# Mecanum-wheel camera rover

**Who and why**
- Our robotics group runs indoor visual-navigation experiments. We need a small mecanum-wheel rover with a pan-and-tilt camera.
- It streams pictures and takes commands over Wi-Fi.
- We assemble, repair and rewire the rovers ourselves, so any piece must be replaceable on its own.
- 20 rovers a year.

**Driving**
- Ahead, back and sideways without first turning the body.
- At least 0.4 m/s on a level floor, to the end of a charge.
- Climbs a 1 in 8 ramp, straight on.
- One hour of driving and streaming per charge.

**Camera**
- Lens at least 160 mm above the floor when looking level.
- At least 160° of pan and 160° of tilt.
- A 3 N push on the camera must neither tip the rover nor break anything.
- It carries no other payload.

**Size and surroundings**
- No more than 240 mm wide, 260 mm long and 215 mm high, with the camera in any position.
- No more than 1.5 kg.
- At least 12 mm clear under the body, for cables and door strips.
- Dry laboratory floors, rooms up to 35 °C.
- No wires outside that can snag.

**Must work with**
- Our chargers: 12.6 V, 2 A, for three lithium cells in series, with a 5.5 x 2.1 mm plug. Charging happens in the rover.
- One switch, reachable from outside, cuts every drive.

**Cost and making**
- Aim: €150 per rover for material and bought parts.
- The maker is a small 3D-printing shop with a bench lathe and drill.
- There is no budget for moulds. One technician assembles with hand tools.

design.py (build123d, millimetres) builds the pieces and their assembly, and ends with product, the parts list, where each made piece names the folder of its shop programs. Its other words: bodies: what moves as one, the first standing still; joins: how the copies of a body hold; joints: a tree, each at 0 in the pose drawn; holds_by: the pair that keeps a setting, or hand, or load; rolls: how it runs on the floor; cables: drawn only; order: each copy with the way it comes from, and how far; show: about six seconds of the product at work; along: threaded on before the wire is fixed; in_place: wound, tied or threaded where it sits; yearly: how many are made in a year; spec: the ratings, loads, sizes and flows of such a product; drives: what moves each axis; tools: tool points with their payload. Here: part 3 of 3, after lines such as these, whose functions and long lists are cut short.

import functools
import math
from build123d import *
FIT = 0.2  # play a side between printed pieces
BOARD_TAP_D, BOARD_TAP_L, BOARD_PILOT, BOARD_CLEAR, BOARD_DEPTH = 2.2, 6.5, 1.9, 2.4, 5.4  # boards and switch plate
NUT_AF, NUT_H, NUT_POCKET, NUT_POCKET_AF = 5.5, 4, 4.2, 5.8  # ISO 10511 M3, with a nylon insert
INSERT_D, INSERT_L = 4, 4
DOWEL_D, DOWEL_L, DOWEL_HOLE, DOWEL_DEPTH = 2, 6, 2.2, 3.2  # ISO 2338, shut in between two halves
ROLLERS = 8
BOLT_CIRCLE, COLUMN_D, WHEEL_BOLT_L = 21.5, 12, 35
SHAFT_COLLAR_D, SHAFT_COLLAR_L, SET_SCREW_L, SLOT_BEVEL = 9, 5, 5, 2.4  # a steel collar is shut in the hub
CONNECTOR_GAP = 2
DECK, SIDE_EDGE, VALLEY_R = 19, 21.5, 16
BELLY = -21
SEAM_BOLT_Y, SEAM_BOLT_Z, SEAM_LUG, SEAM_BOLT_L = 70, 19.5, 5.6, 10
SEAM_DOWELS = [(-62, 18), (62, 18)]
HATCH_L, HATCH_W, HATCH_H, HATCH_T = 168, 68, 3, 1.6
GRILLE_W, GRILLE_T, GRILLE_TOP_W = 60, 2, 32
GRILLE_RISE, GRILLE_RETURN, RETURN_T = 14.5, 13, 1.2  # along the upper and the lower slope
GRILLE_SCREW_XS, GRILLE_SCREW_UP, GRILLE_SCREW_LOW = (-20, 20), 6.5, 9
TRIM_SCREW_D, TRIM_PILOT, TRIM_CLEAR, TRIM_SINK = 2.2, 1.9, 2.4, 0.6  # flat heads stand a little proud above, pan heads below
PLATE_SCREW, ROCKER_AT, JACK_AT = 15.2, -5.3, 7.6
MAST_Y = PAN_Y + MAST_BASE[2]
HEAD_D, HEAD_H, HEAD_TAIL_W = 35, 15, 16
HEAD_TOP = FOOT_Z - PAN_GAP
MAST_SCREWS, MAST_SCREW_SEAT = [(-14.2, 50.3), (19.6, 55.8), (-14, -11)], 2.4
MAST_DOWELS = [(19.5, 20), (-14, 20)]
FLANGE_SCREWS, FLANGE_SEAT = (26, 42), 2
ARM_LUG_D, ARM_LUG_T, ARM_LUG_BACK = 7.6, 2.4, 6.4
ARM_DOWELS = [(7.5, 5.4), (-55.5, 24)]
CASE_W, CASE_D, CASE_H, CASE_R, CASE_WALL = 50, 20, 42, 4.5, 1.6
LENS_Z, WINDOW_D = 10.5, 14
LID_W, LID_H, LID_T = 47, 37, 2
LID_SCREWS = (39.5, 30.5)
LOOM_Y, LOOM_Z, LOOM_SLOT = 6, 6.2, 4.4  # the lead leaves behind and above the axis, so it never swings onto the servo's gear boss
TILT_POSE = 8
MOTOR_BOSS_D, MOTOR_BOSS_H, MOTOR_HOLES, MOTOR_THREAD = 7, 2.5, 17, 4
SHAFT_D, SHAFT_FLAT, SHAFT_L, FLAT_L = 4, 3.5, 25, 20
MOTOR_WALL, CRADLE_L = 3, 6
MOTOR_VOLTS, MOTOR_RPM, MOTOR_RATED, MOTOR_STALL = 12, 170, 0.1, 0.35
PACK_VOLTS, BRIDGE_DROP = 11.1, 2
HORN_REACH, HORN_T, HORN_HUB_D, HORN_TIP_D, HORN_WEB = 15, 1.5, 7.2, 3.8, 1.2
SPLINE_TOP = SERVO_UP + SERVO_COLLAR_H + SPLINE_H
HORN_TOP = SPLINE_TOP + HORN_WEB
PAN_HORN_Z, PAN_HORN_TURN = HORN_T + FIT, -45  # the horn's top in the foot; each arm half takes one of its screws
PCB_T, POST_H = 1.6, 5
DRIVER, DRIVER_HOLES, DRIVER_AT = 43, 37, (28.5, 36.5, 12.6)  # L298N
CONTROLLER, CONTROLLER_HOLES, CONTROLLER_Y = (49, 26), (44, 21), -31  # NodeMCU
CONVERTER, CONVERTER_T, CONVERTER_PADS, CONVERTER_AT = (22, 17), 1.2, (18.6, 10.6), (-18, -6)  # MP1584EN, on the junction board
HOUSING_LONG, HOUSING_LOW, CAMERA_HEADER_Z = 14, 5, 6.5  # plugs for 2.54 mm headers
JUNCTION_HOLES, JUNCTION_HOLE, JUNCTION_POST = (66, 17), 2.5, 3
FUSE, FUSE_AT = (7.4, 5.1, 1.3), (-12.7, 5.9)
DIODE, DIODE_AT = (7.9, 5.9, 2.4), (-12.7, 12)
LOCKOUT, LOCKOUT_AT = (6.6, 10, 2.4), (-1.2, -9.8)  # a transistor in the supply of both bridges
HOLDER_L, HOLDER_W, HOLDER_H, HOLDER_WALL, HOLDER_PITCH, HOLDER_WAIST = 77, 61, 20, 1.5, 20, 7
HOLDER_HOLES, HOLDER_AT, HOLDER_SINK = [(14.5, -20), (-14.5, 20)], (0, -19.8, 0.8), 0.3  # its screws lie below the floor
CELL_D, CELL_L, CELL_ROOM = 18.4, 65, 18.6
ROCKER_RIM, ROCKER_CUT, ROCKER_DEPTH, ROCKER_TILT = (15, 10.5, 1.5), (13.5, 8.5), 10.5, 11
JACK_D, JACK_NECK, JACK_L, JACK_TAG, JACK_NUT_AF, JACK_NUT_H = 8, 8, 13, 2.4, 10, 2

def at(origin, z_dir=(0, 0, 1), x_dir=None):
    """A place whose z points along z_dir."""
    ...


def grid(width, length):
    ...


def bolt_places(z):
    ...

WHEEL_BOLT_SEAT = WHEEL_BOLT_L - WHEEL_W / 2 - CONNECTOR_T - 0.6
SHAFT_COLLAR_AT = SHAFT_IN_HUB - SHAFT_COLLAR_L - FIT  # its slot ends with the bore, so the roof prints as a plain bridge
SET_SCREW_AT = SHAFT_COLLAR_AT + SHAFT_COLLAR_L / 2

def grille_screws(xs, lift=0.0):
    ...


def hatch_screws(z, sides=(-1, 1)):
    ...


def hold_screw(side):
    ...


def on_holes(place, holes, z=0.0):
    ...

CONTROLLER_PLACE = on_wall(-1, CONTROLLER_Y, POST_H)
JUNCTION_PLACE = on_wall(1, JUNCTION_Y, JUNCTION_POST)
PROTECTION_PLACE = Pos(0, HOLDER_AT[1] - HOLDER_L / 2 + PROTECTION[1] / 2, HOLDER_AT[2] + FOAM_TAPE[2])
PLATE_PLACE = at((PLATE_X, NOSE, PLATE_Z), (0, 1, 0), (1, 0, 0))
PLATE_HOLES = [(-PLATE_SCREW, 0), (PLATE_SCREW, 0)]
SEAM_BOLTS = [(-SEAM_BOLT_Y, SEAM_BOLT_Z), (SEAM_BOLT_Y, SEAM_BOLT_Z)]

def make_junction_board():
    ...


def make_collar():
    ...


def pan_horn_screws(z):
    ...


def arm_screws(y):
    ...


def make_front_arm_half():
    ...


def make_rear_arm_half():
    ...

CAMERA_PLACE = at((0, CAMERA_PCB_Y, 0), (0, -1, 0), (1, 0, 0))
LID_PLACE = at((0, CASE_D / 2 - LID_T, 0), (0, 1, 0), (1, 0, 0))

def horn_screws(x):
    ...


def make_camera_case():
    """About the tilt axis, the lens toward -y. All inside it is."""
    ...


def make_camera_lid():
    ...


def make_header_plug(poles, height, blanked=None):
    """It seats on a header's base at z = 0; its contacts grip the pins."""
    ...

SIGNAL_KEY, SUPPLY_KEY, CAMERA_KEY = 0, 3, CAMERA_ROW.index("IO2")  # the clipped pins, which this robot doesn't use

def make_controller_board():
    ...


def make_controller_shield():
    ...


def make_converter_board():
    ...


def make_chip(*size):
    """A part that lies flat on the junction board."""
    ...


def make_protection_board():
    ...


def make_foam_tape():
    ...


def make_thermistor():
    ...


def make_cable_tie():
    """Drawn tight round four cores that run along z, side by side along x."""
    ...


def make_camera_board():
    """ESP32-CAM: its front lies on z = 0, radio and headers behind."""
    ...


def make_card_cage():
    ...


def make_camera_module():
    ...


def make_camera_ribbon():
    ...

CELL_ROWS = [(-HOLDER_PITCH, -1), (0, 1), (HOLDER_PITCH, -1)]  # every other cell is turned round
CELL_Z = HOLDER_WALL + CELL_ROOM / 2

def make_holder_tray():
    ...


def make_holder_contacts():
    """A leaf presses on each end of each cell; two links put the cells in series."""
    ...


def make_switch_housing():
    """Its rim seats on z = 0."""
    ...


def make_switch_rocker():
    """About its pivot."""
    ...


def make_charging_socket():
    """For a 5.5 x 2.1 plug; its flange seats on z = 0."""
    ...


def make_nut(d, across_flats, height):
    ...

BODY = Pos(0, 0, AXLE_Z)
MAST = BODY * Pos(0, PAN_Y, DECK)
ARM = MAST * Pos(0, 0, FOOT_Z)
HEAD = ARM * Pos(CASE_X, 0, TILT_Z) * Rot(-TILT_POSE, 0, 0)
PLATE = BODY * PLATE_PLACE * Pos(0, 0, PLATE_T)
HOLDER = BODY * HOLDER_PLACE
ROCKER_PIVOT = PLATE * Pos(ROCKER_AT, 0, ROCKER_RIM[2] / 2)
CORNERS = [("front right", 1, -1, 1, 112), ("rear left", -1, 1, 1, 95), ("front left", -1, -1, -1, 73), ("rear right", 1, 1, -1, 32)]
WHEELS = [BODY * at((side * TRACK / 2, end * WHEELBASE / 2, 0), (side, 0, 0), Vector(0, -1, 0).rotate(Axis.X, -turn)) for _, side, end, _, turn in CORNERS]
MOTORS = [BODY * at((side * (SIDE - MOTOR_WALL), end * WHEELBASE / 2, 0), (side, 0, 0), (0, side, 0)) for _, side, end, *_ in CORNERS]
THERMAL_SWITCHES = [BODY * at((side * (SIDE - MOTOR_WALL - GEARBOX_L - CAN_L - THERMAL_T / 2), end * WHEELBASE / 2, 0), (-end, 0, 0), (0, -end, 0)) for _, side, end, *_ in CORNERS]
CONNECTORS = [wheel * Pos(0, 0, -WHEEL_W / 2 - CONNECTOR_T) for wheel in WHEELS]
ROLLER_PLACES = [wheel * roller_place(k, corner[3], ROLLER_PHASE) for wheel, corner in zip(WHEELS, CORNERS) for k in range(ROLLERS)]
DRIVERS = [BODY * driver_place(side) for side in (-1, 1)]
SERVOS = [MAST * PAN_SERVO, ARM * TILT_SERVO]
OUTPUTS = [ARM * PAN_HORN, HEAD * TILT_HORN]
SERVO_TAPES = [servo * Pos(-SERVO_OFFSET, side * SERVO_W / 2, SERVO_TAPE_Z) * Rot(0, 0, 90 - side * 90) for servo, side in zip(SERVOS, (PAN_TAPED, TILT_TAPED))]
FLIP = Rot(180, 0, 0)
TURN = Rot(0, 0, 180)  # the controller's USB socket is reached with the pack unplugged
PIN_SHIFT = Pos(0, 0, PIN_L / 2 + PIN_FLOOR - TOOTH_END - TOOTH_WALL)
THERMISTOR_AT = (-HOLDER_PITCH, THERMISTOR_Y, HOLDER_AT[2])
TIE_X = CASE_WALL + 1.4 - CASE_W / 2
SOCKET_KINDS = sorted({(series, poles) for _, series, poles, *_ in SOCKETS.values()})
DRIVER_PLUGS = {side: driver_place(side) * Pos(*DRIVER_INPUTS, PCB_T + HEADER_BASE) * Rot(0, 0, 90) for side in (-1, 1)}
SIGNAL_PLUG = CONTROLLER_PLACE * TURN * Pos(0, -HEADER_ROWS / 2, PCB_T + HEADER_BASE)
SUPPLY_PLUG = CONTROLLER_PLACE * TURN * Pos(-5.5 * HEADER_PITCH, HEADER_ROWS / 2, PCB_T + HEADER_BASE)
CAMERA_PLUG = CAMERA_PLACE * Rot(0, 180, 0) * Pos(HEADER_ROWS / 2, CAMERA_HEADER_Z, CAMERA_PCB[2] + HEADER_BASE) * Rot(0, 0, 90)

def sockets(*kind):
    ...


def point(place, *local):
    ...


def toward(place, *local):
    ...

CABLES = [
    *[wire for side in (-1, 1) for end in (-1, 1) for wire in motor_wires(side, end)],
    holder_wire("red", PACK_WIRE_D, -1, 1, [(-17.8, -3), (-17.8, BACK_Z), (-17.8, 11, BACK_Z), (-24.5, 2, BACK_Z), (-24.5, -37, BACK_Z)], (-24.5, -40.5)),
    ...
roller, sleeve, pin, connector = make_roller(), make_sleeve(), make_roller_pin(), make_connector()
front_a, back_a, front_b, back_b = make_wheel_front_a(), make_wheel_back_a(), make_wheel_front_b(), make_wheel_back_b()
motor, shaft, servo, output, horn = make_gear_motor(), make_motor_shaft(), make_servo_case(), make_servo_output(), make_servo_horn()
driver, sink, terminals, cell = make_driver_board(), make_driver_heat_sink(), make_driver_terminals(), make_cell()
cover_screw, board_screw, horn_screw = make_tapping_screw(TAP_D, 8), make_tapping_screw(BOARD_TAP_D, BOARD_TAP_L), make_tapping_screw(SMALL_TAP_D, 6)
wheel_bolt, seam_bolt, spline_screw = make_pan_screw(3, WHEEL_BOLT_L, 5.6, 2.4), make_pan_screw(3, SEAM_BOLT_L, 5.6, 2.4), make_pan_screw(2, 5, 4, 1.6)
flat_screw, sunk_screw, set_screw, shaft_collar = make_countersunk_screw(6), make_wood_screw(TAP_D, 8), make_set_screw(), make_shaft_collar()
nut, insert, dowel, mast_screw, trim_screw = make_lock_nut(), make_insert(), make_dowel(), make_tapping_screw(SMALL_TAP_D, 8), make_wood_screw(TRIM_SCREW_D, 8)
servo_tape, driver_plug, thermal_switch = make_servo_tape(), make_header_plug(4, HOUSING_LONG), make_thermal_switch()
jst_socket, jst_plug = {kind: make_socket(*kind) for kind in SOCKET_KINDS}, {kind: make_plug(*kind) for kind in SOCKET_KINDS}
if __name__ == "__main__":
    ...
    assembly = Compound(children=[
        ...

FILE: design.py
        MAST * Pos(0, 0, HEAD_TOP - HEAD_H) * make_collar(),  # Collar-1
        ARM * make_front_arm_half(),  # Front arm half-1
        ARM * make_rear_arm_half(),  # Rear arm half-1
        HEAD * make_camera_case(),  # Camera case-1
        HEAD * LID_PLACE * make_camera_lid(),  # Camera lid-1
        *[place * front_a for place in WHEELS[:2]],  # Wheel front A
        *[place * FLIP * back_a for place in WHEELS[:2]],  # Wheel back A
        *[place * front_b for place in WHEELS[2:]],  # Wheel front B
        *[place * FLIP * back_b for place in WHEELS[2:]],  # Wheel back B
        *[place * connector for place in CONNECTORS],  # Connector
        *[place * roller for place in ROLLER_PLACES],  # Roller
        *[place * sleeve for place in ROLLER_PLACES],  # Sleeve
        *[place * PIN_SHIFT * pin for place in ROLLER_PLACES],  # Roller pin
        *[place * motor for place in MOTORS],  # Gear motor
        *[place * thermal_switch for place in THERMAL_SWITCHES],  # Thermal switch
        *[place * Pos(0, 0, -MOTOR_WALL - CONNECTOR_GAP) * shaft for place in CONNECTORS],  # Motor shaft
        *[place * servo for place in SERVOS],  # Servo case
        *[place * output for place in OUTPUTS],  # Servo output
        *[place * horn for place in OUTPUTS],  # Servo horn
        *[place * servo_tape for place in SERVO_TAPES],  # Servo tape
        HEAD * CAMERA_PLACE * make_camera_board(),  # Camera board-1
        HEAD * CAMERA_PLACE * make_card_cage(),  # Card cage-1
        HEAD * CAMERA_PLACE * make_camera_module(),  # Camera module-1
        HEAD * CAMERA_PLACE * make_camera_ribbon(),  # Camera ribbon-1
        *[place * driver for place in DRIVERS],  # Driver board
        *[place * sink for place in DRIVERS],  # Driver heat sink
        *[place * terminals for place in DRIVERS],  # Driver terminals
        BODY * CONTROLLER_PLACE * TURN * make_controller_board(),  # Controller board-1
        BODY * CONTROLLER_PLACE * TURN * make_controller_shield(),  # Controller shield-1
        BODY * JUNCTION_PLACE * Pos(*CONVERTER_AT, PCB_T) * make_converter_board(),  # Converter board-1
        BODY * PROTECTION_PLACE * make_protection_board(),  # Protection board-1
        BODY * PROTECTION_PLACE * make_foam_tape(),  # Foam tape-1
        BODY * Pos(THERMISTOR_AT) * make_thermistor(),  # Thermistor-1
        HEAD * at((TIE_X, LOOM_Y, LOOM_Z), (1, 0, 0), (0, 0, 1)) * make_cable_tie(),  # Cable tie-1
        BODY * JUNCTION_PLACE * make_junction_board(),  # Junction board-1
        BODY * JUNCTION_PLACE * Pos(*FUSE_AT, PCB_T) * make_chip(*FUSE),  # Fuse-1
        BODY * JUNCTION_PLACE * Pos(*DIODE_AT, PCB_T) * make_chip(*DIODE),  # Charging diode-1
        BODY * JUNCTION_PLACE * Pos(*LOCKOUT_AT, PCB_T) * make_chip(*LOCKOUT),  # Lockout transistor-1
        *[place * jst_socket["PH", 2] for place in sockets("PH", 2)],  # Socket PH2
        *[place * jst_socket["PH", 4] for place in sockets("PH", 4)],  # Socket PH4
        *[place * jst_socket["XH", 2] for place in sockets("XH", 2)],  # Socket XH2
        *[place * jst_socket["XH", 3] for place in sockets("XH", 3)],  # Socket XH3
        *[place * jst_socket["VH", 2] for place in sockets("VH", 2)],  # Socket VH2
        *[place * jst_socket["VH", 4] for place in sockets("VH", 4)],  # Socket VH4
        *[place * jst_plug["PH", 2] for place in sockets("PH", 2)],  # Plug PH2
        *[place * jst_plug["PH", 4] for place in sockets("PH", 4)],  # Plug PH4
        *[place * jst_plug["XH", 2] for place in sockets("XH", 2)],  # Plug XH2
        *[place * jst_plug["XH", 3] for place in sockets("XH", 3)],  # Plug XH3
        *[place * jst_plug["VH", 2] for place in sockets("VH", 2)],  # Plug VH2
        *[place * jst_plug["VH", 4] for place in sockets("VH", 4)],  # Plug VH4
        *[BODY * place * driver_plug for place in DRIVER_PLUGS.values()],  # Driver plug
        BODY * SIGNAL_PLUG * make_header_plug(15, HOUSING_LONG, SIGNAL_KEY),  # Signal plug-1
        BODY * SUPPLY_PLUG * make_header_plug(4, HOUSING_LONG, SUPPLY_KEY),  # Supply plug-1
        HEAD * CAMERA_PLUG * make_header_plug(8, HOUSING_LOW, CAMERA_KEY),  # Camera plug-1
        HOLDER * make_holder_tray(),  # Holder tray-1
        HOLDER * make_holder_contacts(),  # Holder contacts-1
        *[HOLDER * at((-way * CELL_L / 2, y, CELL_Z), (way, 0, 0)) * cell for y, way in CELL_ROWS],  # Cell
        PLATE * Pos(ROCKER_AT, 0, 0) * make_switch_housing(),  # Switch housing-1
        ROCKER_PIVOT * Rot(0, -ROCKER_TILT, 0) * make_switch_rocker(),  # Switch rocker-1
        PLATE * Pos(JACK_AT, 0, 0) * make_charging_socket(),  # Charging socket-1
        BODY * PLATE_PLACE * Pos(JACK_AT, 0, 0) * FLIP * Rot(0, 0, 30) * make_nut(JACK_D, JACK_NUT_AF, JACK_NUT_H),  # Socket nut-1
        *[BODY * place * trim_screw for place in grille_screws(GRILLE_SCREW_XS, GRILLE_T + TRIM_SCREW_D - TRIM_CLEAR / 2 - TRIM_SINK)[:2]],  # Grille screw
        *[BODY * place * board_screw for place in grille_screws(GRILLE_SCREW_XS, RETURN_T)[2:]],  # Chin screw
        *[BODY * Pos(x, MAST_Y + y, DECK + FLANGE_SEAT) * cover_screw for x, y in grid(*FLANGE_SCREWS)],  # Flange screw
        *[MAST * at((MAST_SCREW_SEAT, y, z), (1, 0, 0)) * mast_screw for y, z in MAST_SCREWS],  # Mast screw
        *[ARM * place * cover_screw for place in arm_screws(-ARM_LUG_T)],  # Arm screw
        *[place * cover_screw for place in on_holes(HEAD * LID_PLACE, grid(*LID_SCREWS), LID_T)],  # Lid screw
        *[place * board_screw for place in on_holes(PLATE, PLATE_HOLES)],  # Plate screw
        *[place * board_screw for board in DRIVERS for place in on_holes(board, grid(DRIVER_HOLES, DRIVER_HOLES), PCB_T)],  # Driver screw
        *[place * board_screw for place in on_holes(BODY * CONTROLLER_PLACE, grid(*CONTROLLER_HOLES)[:3], PCB_T)],  # Controller screw
        *[place * board_screw for place in on_holes(BODY * JUNCTION_PLACE, grid(*JUNCTION_HOLES), PCB_T)],  # Junction screw
        *[place * sunk_screw for place in on_holes(HOLDER, HOLDER_HOLES, HOLDER_WALL - HOLDER_SINK)],  # Holder screw
        *[BODY * hold_screw(side) * Pos(0, 0, -FIT / 2) * sunk_screw for side in (-1, 1)],  # Hold screw
        *[HEAD * place * horn_screw for place in horn_screws(-CASE_W / 2)],  # Horn screw
        *[ARM * place * horn_screw for place in pan_horn_screws(PAN_HORN_Z - HORN_T)],  # Horn screw
        *[place * Pos(0, 0, HORN_TOP) * spline_screw for place in OUTPUTS],  # Spline screw
        *[place * Pos(way * MOTOR_HOLES / 2, 0, MOTOR_WALL - 0.04) * flat_screw for place in MOTORS for way in (-1, 1)],  # Motor screw
        *[BODY * place * flat_screw for place in hatch_screws(BELLY + 0.04)],  # Hatch screw
        *[BODY * place * insert for place in hatch_screws(BELLY + HATCH_H)],  # Hatch insert
        *[BODY * at((SEAM_LUG, y, z), (1, 0, 0)) * seam_bolt for y, z in SEAM_BOLTS],  # Seam bolt
        *[BODY * at((0, y, z), (1, 0, 0)) * insert for y, z in SEAM_BOLTS],  # Seam insert
        *[wheel * place * wheel_bolt for wheel in WHEELS for place in bolt_places(WHEEL_BOLT_SEAT)],  # Wheel bolt
        *[hub * place * FLIP * nut for hub in CONNECTORS for place in bolt_places(NUT_POCKET)],  # Wheel nut
        *[hub * Pos(0, 0, SHAFT_COLLAR_AT) * shaft_collar for hub in CONNECTORS],  # Shaft collar
        *[hub * at((SHAFT_D / 2 - SHAFT_FLAT - SET_SCREW_L, 0, SET_SCREW_AT), (-1, 0, 0)) * set_screw for hub in CONNECTORS],  # Set screw
        *[BODY * at((-DOWEL_L / 2, y, z), (1, 0, 0)) * dowel for y, z in SEAM_DOWELS],  # Shell dowel
        *[MAST * at((-DOWEL_L / 2, y, z), (1, 0, 0)) * dowel for y, z in MAST_DOWELS],  # Mast dowel
        *[ARM * at((x, DOWEL_L / 2, z), (0, -1, 0)) * dowel for x, z in ARM_DOWELS],  # Arm dowel
    ])


# ---------------------------------------------------------------- product
def copies(name, *numbers):
    return [f"{name}-{n}" for n in numbers]


def run(name, count, block=0):
    """The copies of one block: run("Wheel bolt", 3, 1) are the second wheel's."""
    return copies(name, *range(block * count + 1, (block + 1) * count + 1))


def put(names, way=None, travel=30):
    return {"put": [names] if isinstance(names, str) else names, **({"from": list(way), "travel": travel} if way else {})}


def led(names, *moves):
    return {"put": names, "path": [list(move) for move in moves]}


def printed(name, finish):
    return {name: {"folder": name.lower().replace(" ", "_"), "material": "PETG", "finish": finish}}


def unit(name, material, finish, grams, **more):
    return {"bought": name, "material": material, "finish": finish, "grams": grams, **more}


def thread(d, pitch, start, end, male=False):
    return {"male": male, "d": d, "pitch": pitch, "from": start, "to": end}


GREY, PALE, BLACK = "#9aa0aa plastic", "#b9becb plastic", "#26262b plastic"
MOTOR_NAME = "gear motor 25GA-370, 12 V, 35:1 spur gearbox, 170 rpm, 0.1 N m, 1.2 A stall, 4 x 25 D shaft"
SERVO_NAME = "micro servo SG90, 9 g, 180 deg, plastic gears, 5 V 0.7 A, 0.15 N m"
CAMERA_NAME = "ESP32-CAM Wi-Fi camera board with OV2640, 5 V 0.3 A"
DRIVER_NAME = "L298N dual H-bridge motor driver module, 12 V, 2 x 2 A"
CONTROLLER_NAME = "NodeMCU ESP8266 Wi-Fi controller module, 5 V 0.1 A"
HOLDER_NAME = "battery holder 3 x 18650, 77 x 61 x 20, phosphor bronze leaf contacts and links, solder eyelets, 11.1 V, 10 A"
SWITCH_NAME = "rocker switch KCD11 15 x 10.5, 1-pole, 12 V 6 A"
LEFT, RIGHT, FRONT, REAR, ABOVE, BELOW = (-1, 0, 0), (1, 0, 0), (0, -1, 0), (0, 1, 0), (0, 0, 1), (0, 0, -1)
DRIVE_SHARE = (PACK_VOLTS - BRIDGE_DROP) / MOTOR_VOLTS  # what the bridges leave of the motors' rated voltage
PLATES = [(f"Wheel back {hand}-{n}", f"Wheel front {hand}-{n}") for hand in "AB" for n in (1, 2)]
WHEEL_NAMES = [f"{corner[0]} wheel" for corner in CORNERS]
ROLLER_NUMBERS = range(1, len(ROLLER_PLACES) + 1)
JST_COPIES = [f"{series}{poles}-{n + 1}" for series, poles in SOCKET_KINDS for n in range(len(sockets(series, poles)))]
JST_PARTS = {"PH": ("B{}B-PH-K-S", "PHR-{}", 2), "XH": ("B{}B-XH-A", "XHP-{}", 3), "VH": ("B{}P-VH-FB-B", "VHR-{}N", 10)}  # header, plug, amperes a pole

HEADER_PLUGS = {"Driver plug-1": "Driver board-1", "Driver plug-2": "Driver board-2", "Signal plug-1": "Controller board-1", "Supply plug-1": "Controller board-1", "Camera plug-1": "Camera board-1"}
CAMERA_PARTS = ["Camera board-1", "Card cage-1", "Camera module-1", "Camera ribbon-1"]
BOARD_PARTS = ["Converter board-1", "Fuse-1", "Charging diode-1", "Lockout transistor-1"]


def jst_pair(series, poles):
    socket, housing, amps = JST_PARTS[series]
    grams = round(0.04 * poles * amps, 1)
    return {f"Socket {series}{poles}": unit(f"JST {series} header {socket.format(poles)}, {poles} poles, {amps} A a pole", "pa66, tinned brass pins", "white plastic", grams),
            f"Plug {series}{poles}": unit(f"JST {series} plug {housing.format(poles)} with crimp contacts, {amps} A a pole", "pa66", "white plastic", grams)}


def wheel_steps(w):
    """A wheel and its connector, each built aside."""
    steps = [put(PLATES[w][0]), put(PLATES[w][1], toward(WHEELS[w]))]
    for n in ROLLER_NUMBERS[w * ROLLERS:(w + 1) * ROLLERS]:
        place = ROLLER_PLACES[n - 1]
        steps += [put(f"@roller {n}", toward(place, 1, 0, 0), 20), put(f"Roller pin-{n}", toward(place), 50)]
    return [*[{"group": f"roller {n}", "steps": [put(f"Roller-{n}"), {"put": [f"Sleeve-{n}"], "in_place": "shrunk"}]} for n in ROLLER_NUMBERS[w * ROLLERS:(w + 1) * ROLLERS]],
            {"group": f"wheel {w + 1}", "steps": steps},
            {"group": f"connector {w + 1}", "steps": [put(f"Connector-{w + 1}"), put(run("Wheel nut", 3, w), toward(WHEELS[w], 0, 0, -1), 10), put(f"Shaft collar-{w + 1}", toward(WHEELS[w], 1, 0, 0), 15)]}]


def side_steps(side, block):
    """Inserts, motors and driver of one shell half."""
    inward, outward = (-side, 0, 0), (side, 0, 0)
    steps = [put(run("Hatch insert", 3, block), BELOW, 10)]
    for w in [w for w, corner in enumerate(CORNERS) if corner[1] == side]:
        steps += [put([f"Gear motor-{w + 1}", f"Motor shaft-{w + 1}"], inward, 90), put(run("Motor screw", 2, w), outward, 10), put(f"Thermal switch-{w + 1}", inward, 10)]
    return steps + [led([f"{name}-{block + 1}" for name in ("Driver board", "Driver heat sink", "Driver terminals")], (0, 0, -0.35), (-side * 60, 0, 0)), put(run("Driver screw", 4, block), BELOW, 10)]


product = {
    "name": "Mecanum wheel rover with camera gimbal",
    "yearly": 20,
    "pieces": {
        **{k: v for name in ("Left shell", "Right shell", "Hatch", "Front arm half", "Rear arm half", "Wheel front A", "Wheel back A", "Wheel front B", "Wheel back B") for k, v in printed(name, GREY).items()},
        **{k: v for name in ("Left mast half", "Right mast half") for k, v in printed(name, PALE).items()},
        **{k: v for name in ("Grille", "Switch plate", "Mast flange", "Camera case", "Camera lid", "Connector", "Roller") for k, v in printed(name, BLACK).items()},
        "Roller pin": {"folder": "roller_pin", "material": "stainless steel 304", "finish": "stainless steel"},
        "Junction board": {"folder": "junction_board", "material": "FR4", "finish": "green"},
        "Sleeve": unit("heat-shrink tubing 18 mm, polyolefin, 40 long", "polyolefin rubber", "#3a393e rubber", 1.5),
        "Collar": unit("PVC insulating tape 15 mm, three turns", "soft pvc tape", "#101014 plastic", 1, flexible=True),
        "Gear motor": unit(MOTOR_NAME, "steel", "zinc steel", 86, threads=[thread(3, 0.5, [x, 0, 0], [x, 0, -MOTOR_THREAD]) for x in (-MOTOR_HOLES / 2, MOTOR_HOLES / 2)]),
        "Motor shaft": unit(MOTOR_NAME, "steel", "steel", 3),
        "Thermal switch": unit("bimetal thermal switch in an insulating cap, opens at 65 deg C, 12 V 2 A, 9 x 4", "pa66", "black plastic", 0.8),
        "Servo case": unit(SERVO_NAME, "pa6, glass-filled", "#1f3fbf plastic", 8.3),
        "Servo output": unit(SERVO_NAME, "pom", "white plastic", 0.2, threads=[thread(2, 0.4, [0, 0, SPLINE_TOP], [0, 0, SPLINE_TOP - 4.6])]),
        "Servo horn": unit("servo horn, double arm, for a 4.8 mm spline of 21 teeth", "pom", "white plastic", 0.4),
        "Servo tape": unit("double-sided acrylic foam tape 8 x 1, 20 long", "acrylic foam", "grey foam", 0.1),
        "Shaft collar": unit(f"shaft collar {SHAFT_D} x {SHAFT_COLLAR_D} x {SHAFT_COLLAR_L}, tapped M3", "steel", "zinc steel", 1.8,
                             threads=[thread(3, 0.5, [-SHAFT_COLLAR_D / 2, 0, SHAFT_COLLAR_L / 2], [-SHAFT_D / 2, 0, SHAFT_COLLAR_L / 2])]),
        "Camera board": unit(CAMERA_NAME, "FR4", "#15171a plastic", 7.5),
        "Card cage": unit(CAMERA_NAME, "stainless steel", "stainless steel", 0.6),
        "Camera module": unit(CAMERA_NAME, "plastic", "#101014 plastic", 0.7),
        "Camera ribbon": unit(CAMERA_NAME, "polyimide", "#b5561e plastic", 0.05),
        "Driver board": unit(DRIVER_NAME, "FR4", "#c0281e plastic", 9),
        "Driver heat sink": unit(DRIVER_NAME, "aluminium", "black paint", 13),
        "Driver terminals": unit(DRIVER_NAME, "pa66", "#2563c9 plastic", 5),
        "Controller board": unit(CONTROLLER_NAME, "FR4", "#15171a plastic", 8),
        "Controller shield": unit(CONTROLLER_NAME, "steel", "nickel", 1),
        "Converter board": unit("MP1584EN step-down converter module, 12 V to a fixed 5 V 3 A", "FR4", "#17663a plastic", 2),
        "Fuse": unit("resettable fuse, surface mounted, 16 V, holds 3.3 A, trips at 5.5 A", "FR4", "#17663a plastic", 0.1),
        "Charging diode": unit("Schottky diode, surface mounted, 40 V 5 A", "epoxy", "black plastic", 0.2),
        "Lockout transistor": unit("P-channel MOSFET, surface mounted, 30 V 20 A", "epoxy", "black plastic", 0.3),
        "Protection board": unit("3S 20 A lithium protection board (BMS) with thermistor input, 12.6 V", "FR4", "#17663a plastic", 5),
        "Foam tape": unit("double-sided acrylic foam tape 15 x 1, 50 long", "acrylic foam", "grey foam", 0.5),
        "Thermistor": unit("NTC thermistor 10 k, epoxy bead on a twin lead", "epoxy", "black plastic", 0.1),
        "Cable tie": unit("nylon cable tie 2.5 wide, tail cut off", "pa66", "white plastic", 0.1),
        **{k: v for kind in SOCKET_KINDS for k, v in jst_pair(*kind).items()},
        "Driver plug": unit("crimp plug 1 x 4 for a 2.54 header, 14 long, 3 A a pole", "pa66", "black plastic", 0.5),
        "Signal plug": unit("crimp plug 1 x 15 for a 2.54 header, 14 long, with a keying peg, 3 A a pole", "pa66", "black plastic", 1.6),
        "Supply plug": unit("crimp plug 1 x 4 for a 2.54 header, 14 long, with a keying peg, 3 A a pole", "pa66", "black plastic", 0.5),
        "Camera plug": unit("low pass-through plug 1 x 8 for a 2.54 header, 5 high, side tails, with a keying peg, 1 A a pole", "pa66", "black plastic", 0.4),
        "Holder tray": unit(HOLDER_NAME, "black plastic", "black plastic", 19.6),
        "Holder contacts": unit(HOLDER_NAME, "phosphor bronze, nickel plated", "nickel", 5.5, flexible=True),
        "Cell": {"bought": "CELL 18650", "finish": "#3d8fd1 plastic", "grams": 45},
        "Switch housing": unit(SWITCH_NAME, "pa66", "black plastic", 1.4),
        "Switch rocker": unit(SWITCH_NAME, "pa66", "#c0281e plastic", 0.5),
        "Charging socket": unit("DC panel socket 5.5 x 2.1, M8, 12 V 3 A", "brass", "nickel", 3, threads=[thread(JACK_D, 0.75, [0, 0, 0], [0, 0, -JACK_NECK], True)]),
        "Socket nut": unit("thin panel nut M8x0.75, hexagon 10, 2 thick, brass", "brass", "nickel", 0.69, threads=[thread(JACK_D, 0.75, [0, 0, 0], [0, 0, JACK_NUT_H])]),
        **{f"{name} screw": {"bought": "TAPPING 2.5x8"} for name in ("Flange", "Arm", "Lid")},
        "Mast screw": {"bought": "TAPPING 2x8"},
        **{f"{name} screw": {"bought": f"TAPPING {BOARD_TAP_D}x{BOARD_TAP_L}"} for name in ("Driver", "Controller", "Junction", "Plate", "Chin")},
        "Grille screw": {"bought": f"WOOD {TRIM_SCREW_D}x8"},
        **{f"{name} screw": {"bought": "WOOD 2.5x8"} for name in ("Holder", "Hold")},
        "Horn screw": {"bought": "TAPPING 2x6"},
        "Spline screw": {"bought": "ISO7045 M2x5"},
        **{f"{name} screw": {"bought": "ISO10642 M3x6"} for name in ("Motor", "Hatch")},
        "Seam bolt": {"bought": f"ISO7045 M3x{SEAM_BOLT_L}"},
        "Set screw": {"bought": f"ISO4026 M3x{SET_SCREW_L}"},
        "Wheel bolt": {"bought": f"ISO7045 M3x{WHEEL_BOLT_L}"},
        "Wheel nut": {"bought": "ISO10511 M3"},
        **{f"{name} insert": {"bought": f"INSERT M3x{INSERT_L}"} for name in ("Hatch", "Seam")},
        **{f"{name} dowel": {"bought": f"ISO2338 {DOWEL_D}x{DOWEL_L}"} for name in ("Shell", "Mast", "Arm")},
    },
    "bodies": {
        "chassis": ["Left shell-1"],
        **{name: [*PLATES[w], *[f"{piece}-{w + 1}" for piece in ("Connector", "Motor shaft", "Shaft collar", "Set screw")], *run("Wheel bolt", 3, w), *run("Wheel nut", 3, w), *run("Roller pin", ROLLERS, w)] for w, name in enumerate(WHEEL_NAMES)},
        **{f"roller {n}": [f"Roller-{n}", f"Sleeve-{n}"] for n in ROLLER_NUMBERS},
        "arm": ["Front arm half-1", "Rear arm half-1", "Servo output-1", "Servo horn-1", "Spline screw-1", "Servo case-2", "Servo tape-2", *run("Horn screw", 2, 1), *run("Arm screw", 3), *run("Arm dowel", len(ARM_DOWELS))],
        "camera": ["Camera case-1", "Camera lid-1", "Cable tie-1", "Camera plug-1", *CAMERA_PARTS, "Servo output-2", "Servo horn-2", "Spline screw-2", *run("Horn screw", 2), *run("Lid screw", 4)],
        "rocker": ["Switch rocker-1"],
    },
    "joins": [
        *[[f"Roller pin-{n}", PLATES[(n - 1) // ROLLERS][1], "press"] for n in ROLLER_NUMBERS],  # by its knurled end
        *[[f"Sleeve-{n}", f"Roller-{n}", "press"] for n in ROLLER_NUMBERS],  # shrunk on with hot air
        *[[name, shell, "press"] for block, shell in enumerate(("Left shell-1", "Right shell-1")) for name in run("Hatch insert", 3, block)],  # the knurled inserts are melted in
        *[[name, "Left shell-1", "press"] for name in run("Seam insert", 2)],
        *[["Collar-1", half, "glue"] for half in ("Left mast half-1", "Right mast half-1")],  # tapes stick by their own adhesive
        *[[f"Servo tape-{n}", name, "glue"] for n, half in ((1, "Left mast half-1"), (2, "Front arm half-1")) for name in (half, f"Servo case-{n}")],
        ["Foam tape-1", "Holder tray-1", "glue"], ["Protection board-1", "Foam tape-1", "glue"], ["Thermistor-1", "Holder tray-1", "glue"],
        *[[f"Thermal switch-{n + 1}", f"Gear motor-{n + 1}", "glue"] for n in range(len(MOTORS))],
        ["Switch housing-1", "Switch plate-1", "snap"],
        ["Holder contacts-1", "Holder tray-1", "stake"],  # holder and camera come so from their makers
        ["Card cage-1", "Camera board-1", "solder"], ["Camera module-1", "Card cage-1", "glue"], ["Camera ribbon-1", "Camera module-1", "solder"],
        *[[name, "Junction board-1", "solder"] for name in (*BOARD_PARTS, *[f"Socket {name}" for name in JST_COPIES])],
        *[[f"Plug {name}", f"Socket {name}", "press"] for name in JST_COPIES],  # plugs are held by their contacts and locks, and pulled by hand
        *[[name, board, "press"] for name, board in HEADER_PLUGS.items()],
    ],
    "joints": [
        *[{"name": name, "type": "hinge", "on": "chassis", "moves": name, "at": point(wheel), "axis": [1, 0, 0]} for name, wheel in zip(WHEEL_NAMES, WHEELS)],
        {"name": "pan", "type": "hinge", "on": "chassis", "moves": "arm", "at": point(ARM), "axis": [0, 0, 1], "range": [-90, 90]},
        {"name": "tilt", "type": "hinge", "on": "arm", "moves": "camera", "at": point(HEAD, -CASE_W / 2, 0, 0), "axis": [-1, 0, 0], "range": [-90 - TILT_POSE, 90 - TILT_POSE]},
        *[{"name": f"roller {n}", "type": "hinge", "on": WHEEL_NAMES[(n - 1) // ROLLERS], "moves": f"roller {n}", "at": point(place), "axis": toward(place)} for n, place in zip(ROLLER_NUMBERS, ROLLER_PLACES)],
        {"name": "switch", "type": "hinge", "on": "chassis", "moves": "rocker", "at": point(ROCKER_PIVOT), "axis": toward(ROCKER_PIVOT, 0, 1, 0), "range": [0, 2 * ROCKER_TILT], "holds_by": ["Switch rocker-1", "Switch housing-1"]},
    ],
    "drives": [
        *[{"joint": name, "by": [f"Gear motor-{w + 1}", f"Motor shaft-{w + 1}"], "rated": MOTOR_RATED, "peak": round(MOTOR_STALL * DRIVE_SHARE, 2), "speed": round(6 * MOTOR_RPM * DRIVE_SHARE)} for w, name in enumerate(WHEEL_NAMES)],
        *[{"joint": name, "by": [f"Servo case-{n}", f"Servo output-{n}"], "rated": 0.05, "peak": 0.15, "speed": 500} for n, name in ((1, "pan"), (2, "tilt"))],
    ],
    "tools": [{"on": "Camera module-1", "at": point(HEAD, 0, -CASE_D / 2, LENS_Z), "payload_kg": 0}],
    "rolls": {"along": [0, -1, 0], "wheels": [[name, *run("Sleeve", ROLLERS, w)] for w, name in enumerate(WHEEL_NAMES)]},
    # Pack: three 18650 cells, 11.1 V (12.6 V full), in a 10 A holder; four leads and the thermistor go to the 20 A protection board on its back, which feeds J1 (10 A).
    # It gives about 1 A on level floor, 2.2 A at the motors' rated torque, and 5.3 A with all motors and both servos stalled.
    # The resettable fuse behind J1 holds 3.3 A and trips at 5.5 A or less: it passes a start and, warmed by the diode, the charging current, and cuts off a short.
    # Fused rail: the rocker switch (J2, 10 A), which is the stop and cuts every drive.
    # The socket takes a 12.6 V 2 A CC/CV charger for three cells (J2); a diode keeps its pin dead and blocks a reversed plug, and the fuse lies in its path.
    # 12 V rail: left driver (J3) and right driver (J4), 2.2 A each at stall on 3 A plugs, and the converter on the board, 0.9 A.
    # The lockout transistor lies between this rail and J3 and J4. 2.2 kohm to ground keep it on; the charger's pin lifts its gate through a small diode and turns it off.
    # Each driver has two 2 A bridges: one for its front motor and one for its rear motor, two wires each, 1.1 A at stall on a full pack, with a thermal switch in the red one.
    # 5 V rail, 1.8 A of the converter's 3 A: controller (J5, 0.1 A), camera (J6, 0.3 A), pan and tilt servo (J7, J8, 0.7 A each).
    # Signals: a four-core ribbon from the controller's signal plug to each driver's plug; the camera board sends both servo pulses down its lead, tilt from IO14 and pan from IO15.
    # The motors have no brakes or encoders; each servo has its potentiometer inside.
    "cables": CABLES,
    "order": [
        *[step for w in range(4) for step in wheel_steps(w)],
        {"group": "switch plate", "steps": [put("Switch plate-1"), put(["Switch housing-1", "Switch rocker-1"], REAR), put("Charging socket-1", REAR), put("Socket nut-1", FRONT)]},
        {"group": "junction board", "steps": [put("Junction board-1"), put([*BOARD_PARTS, *[f"Socket {name}" for name in JST_COPIES]], LEFT, 10)]},
        {"group": "pack", "steps": [put(["Holder tray-1", "Holder contacts-1"]), *[put(name, ABOVE, 10) for name in ("Foam tape-1", "Protection board-1", "Thermistor-1")]]},
        {"group": "left side", "steps": [
            put("Left shell-1"), put(run("Seam insert", 2), RIGHT, 10), put(run("Shell dowel", 2), RIGHT, 10),
            led(["Controller board-1", "Controller shield-1"], (17, 0, 0), (0, 68, 0), (12.5, 0, 0), (0, 0, -50)), put(run("Controller screw", 3), RIGHT, 70),
            led(["Signal plug-1", "Supply plug-1"], (18, 0, 0), (0, 0, -50)), *side_steps(-1, 0)]},
        {"group": "right side", "steps": [
            put("Right shell-1"), led(["@junction board"], (-25.5, 0, 0), (0, 0, -50)), put(run("Junction screw", 4), LEFT, 70), *side_steps(1, 1)]},
        {"group": "camera case", "steps": [put("Camera case-1"), put("Servo horn-2", LEFT, 10), put(run("Horn screw", 2), LEFT, 10)]},
        {"group": "pan servo", "steps": [put(["Servo case-1", "Servo output-1"]), put("Servo horn-1", ABOVE, 10), put("Spline screw-1", ABOVE, 10), put("Servo tape-1", LEFT, 10)]},
        {"group": "gimbal", "steps": [
            put("Rear arm half-1"), put(run("Arm dowel", len(ARM_DOWELS)), FRONT, 10), put(["Servo case-2", "Servo output-2"], FRONT), put("Servo tape-2", FRONT, 10),
            put("Front arm half-1", FRONT, 45), put(run("Arm screw", 3), FRONT), put("@pan servo", BELOW), put(run("Horn screw", 2, 1), BELOW, 40),
            put("Left mast half-1", LEFT, 40), put(run("Mast dowel", 2), RIGHT, 10), put("Right mast half-1", RIGHT, 40), put(run("Mast screw", len(MAST_SCREWS)), RIGHT),
            {"put": ["Collar-1"], "in_place": "wound"}, put("Mast flange-1", BELOW), put("@camera case", RIGHT, 20), put("Spline screw-2", RIGHT, 60),
            *[put(names, toward(HEAD, 0, 1, 0)) for names in (CAMERA_PARTS, "Camera plug-1")], {"put": ["Cable tie-1"], "in_place": "tied"},
            *[put(names, toward(HEAD, 0, 1, 0)) for names in ("Camera lid-1", run("Lid screw", 4))]]},
        put("@left side"), put("@right side", RIGHT, 70), put(run("Seam bolt", 2), RIGHT, 70), put("@switch plate", REAR), put(run("Plate screw", 2), REAR, 10),
        put("@gimbal", ABOVE, 40), put(run("Hold screw", 2), BELOW, 40), put(run("Flange screw", 4), ABOVE, 15),
        put(run("Driver plug", 2), BELOW, 40), *[led([f"Plug {name}"], (-21.5, 0, 0), (0, 0, -50)) for name in JST_COPIES],
        put("@pack", BELOW), put(run("Holder screw", 2), BELOW), put(run("Cell", 3), BELOW),
        put("Grille-1", FRONT), *[put(run(name, 2), toward(place), 15) for name, place in zip(("Grille screw", "Chin screw"), grille_screws([0]))],
        put("Hatch-1", BELOW), put(run("Hatch screw", 6), BELOW, 10),
        *[step for w, wheel in enumerate(WHEELS) for step in (
            put(f"@connector {w + 1}", toward(wheel)), put(f"Set screw-{w + 1}", toward(wheel, -1, 0, 0), 10), put(f"@wheel {w + 1}", toward(wheel), 40), put(run("Wheel bolt", 3, w), toward(wheel), 50))],
    ],
    "show": [
        {"move": {"switch": 2 * ROCKER_TILT}, "seconds": 0.3},
        {"move": {"roll": 200, "pan": 70, "tilt": 25}, "seconds": 1.8},
        {"move": {"pan": -70, "tilt": -35}, "seconds": 1.6},
        {"move": {"pan": -20, "tilt": 60}, "seconds": 1},
        {"move": {"roll": 0, "pan": 0, "tilt": 0}, "seconds": 1.6},
    ],
    "spec": {"grams": 1350, "volts": PACK_VOLTS, "watts": 15, "size": [212, 233, 191]},
}
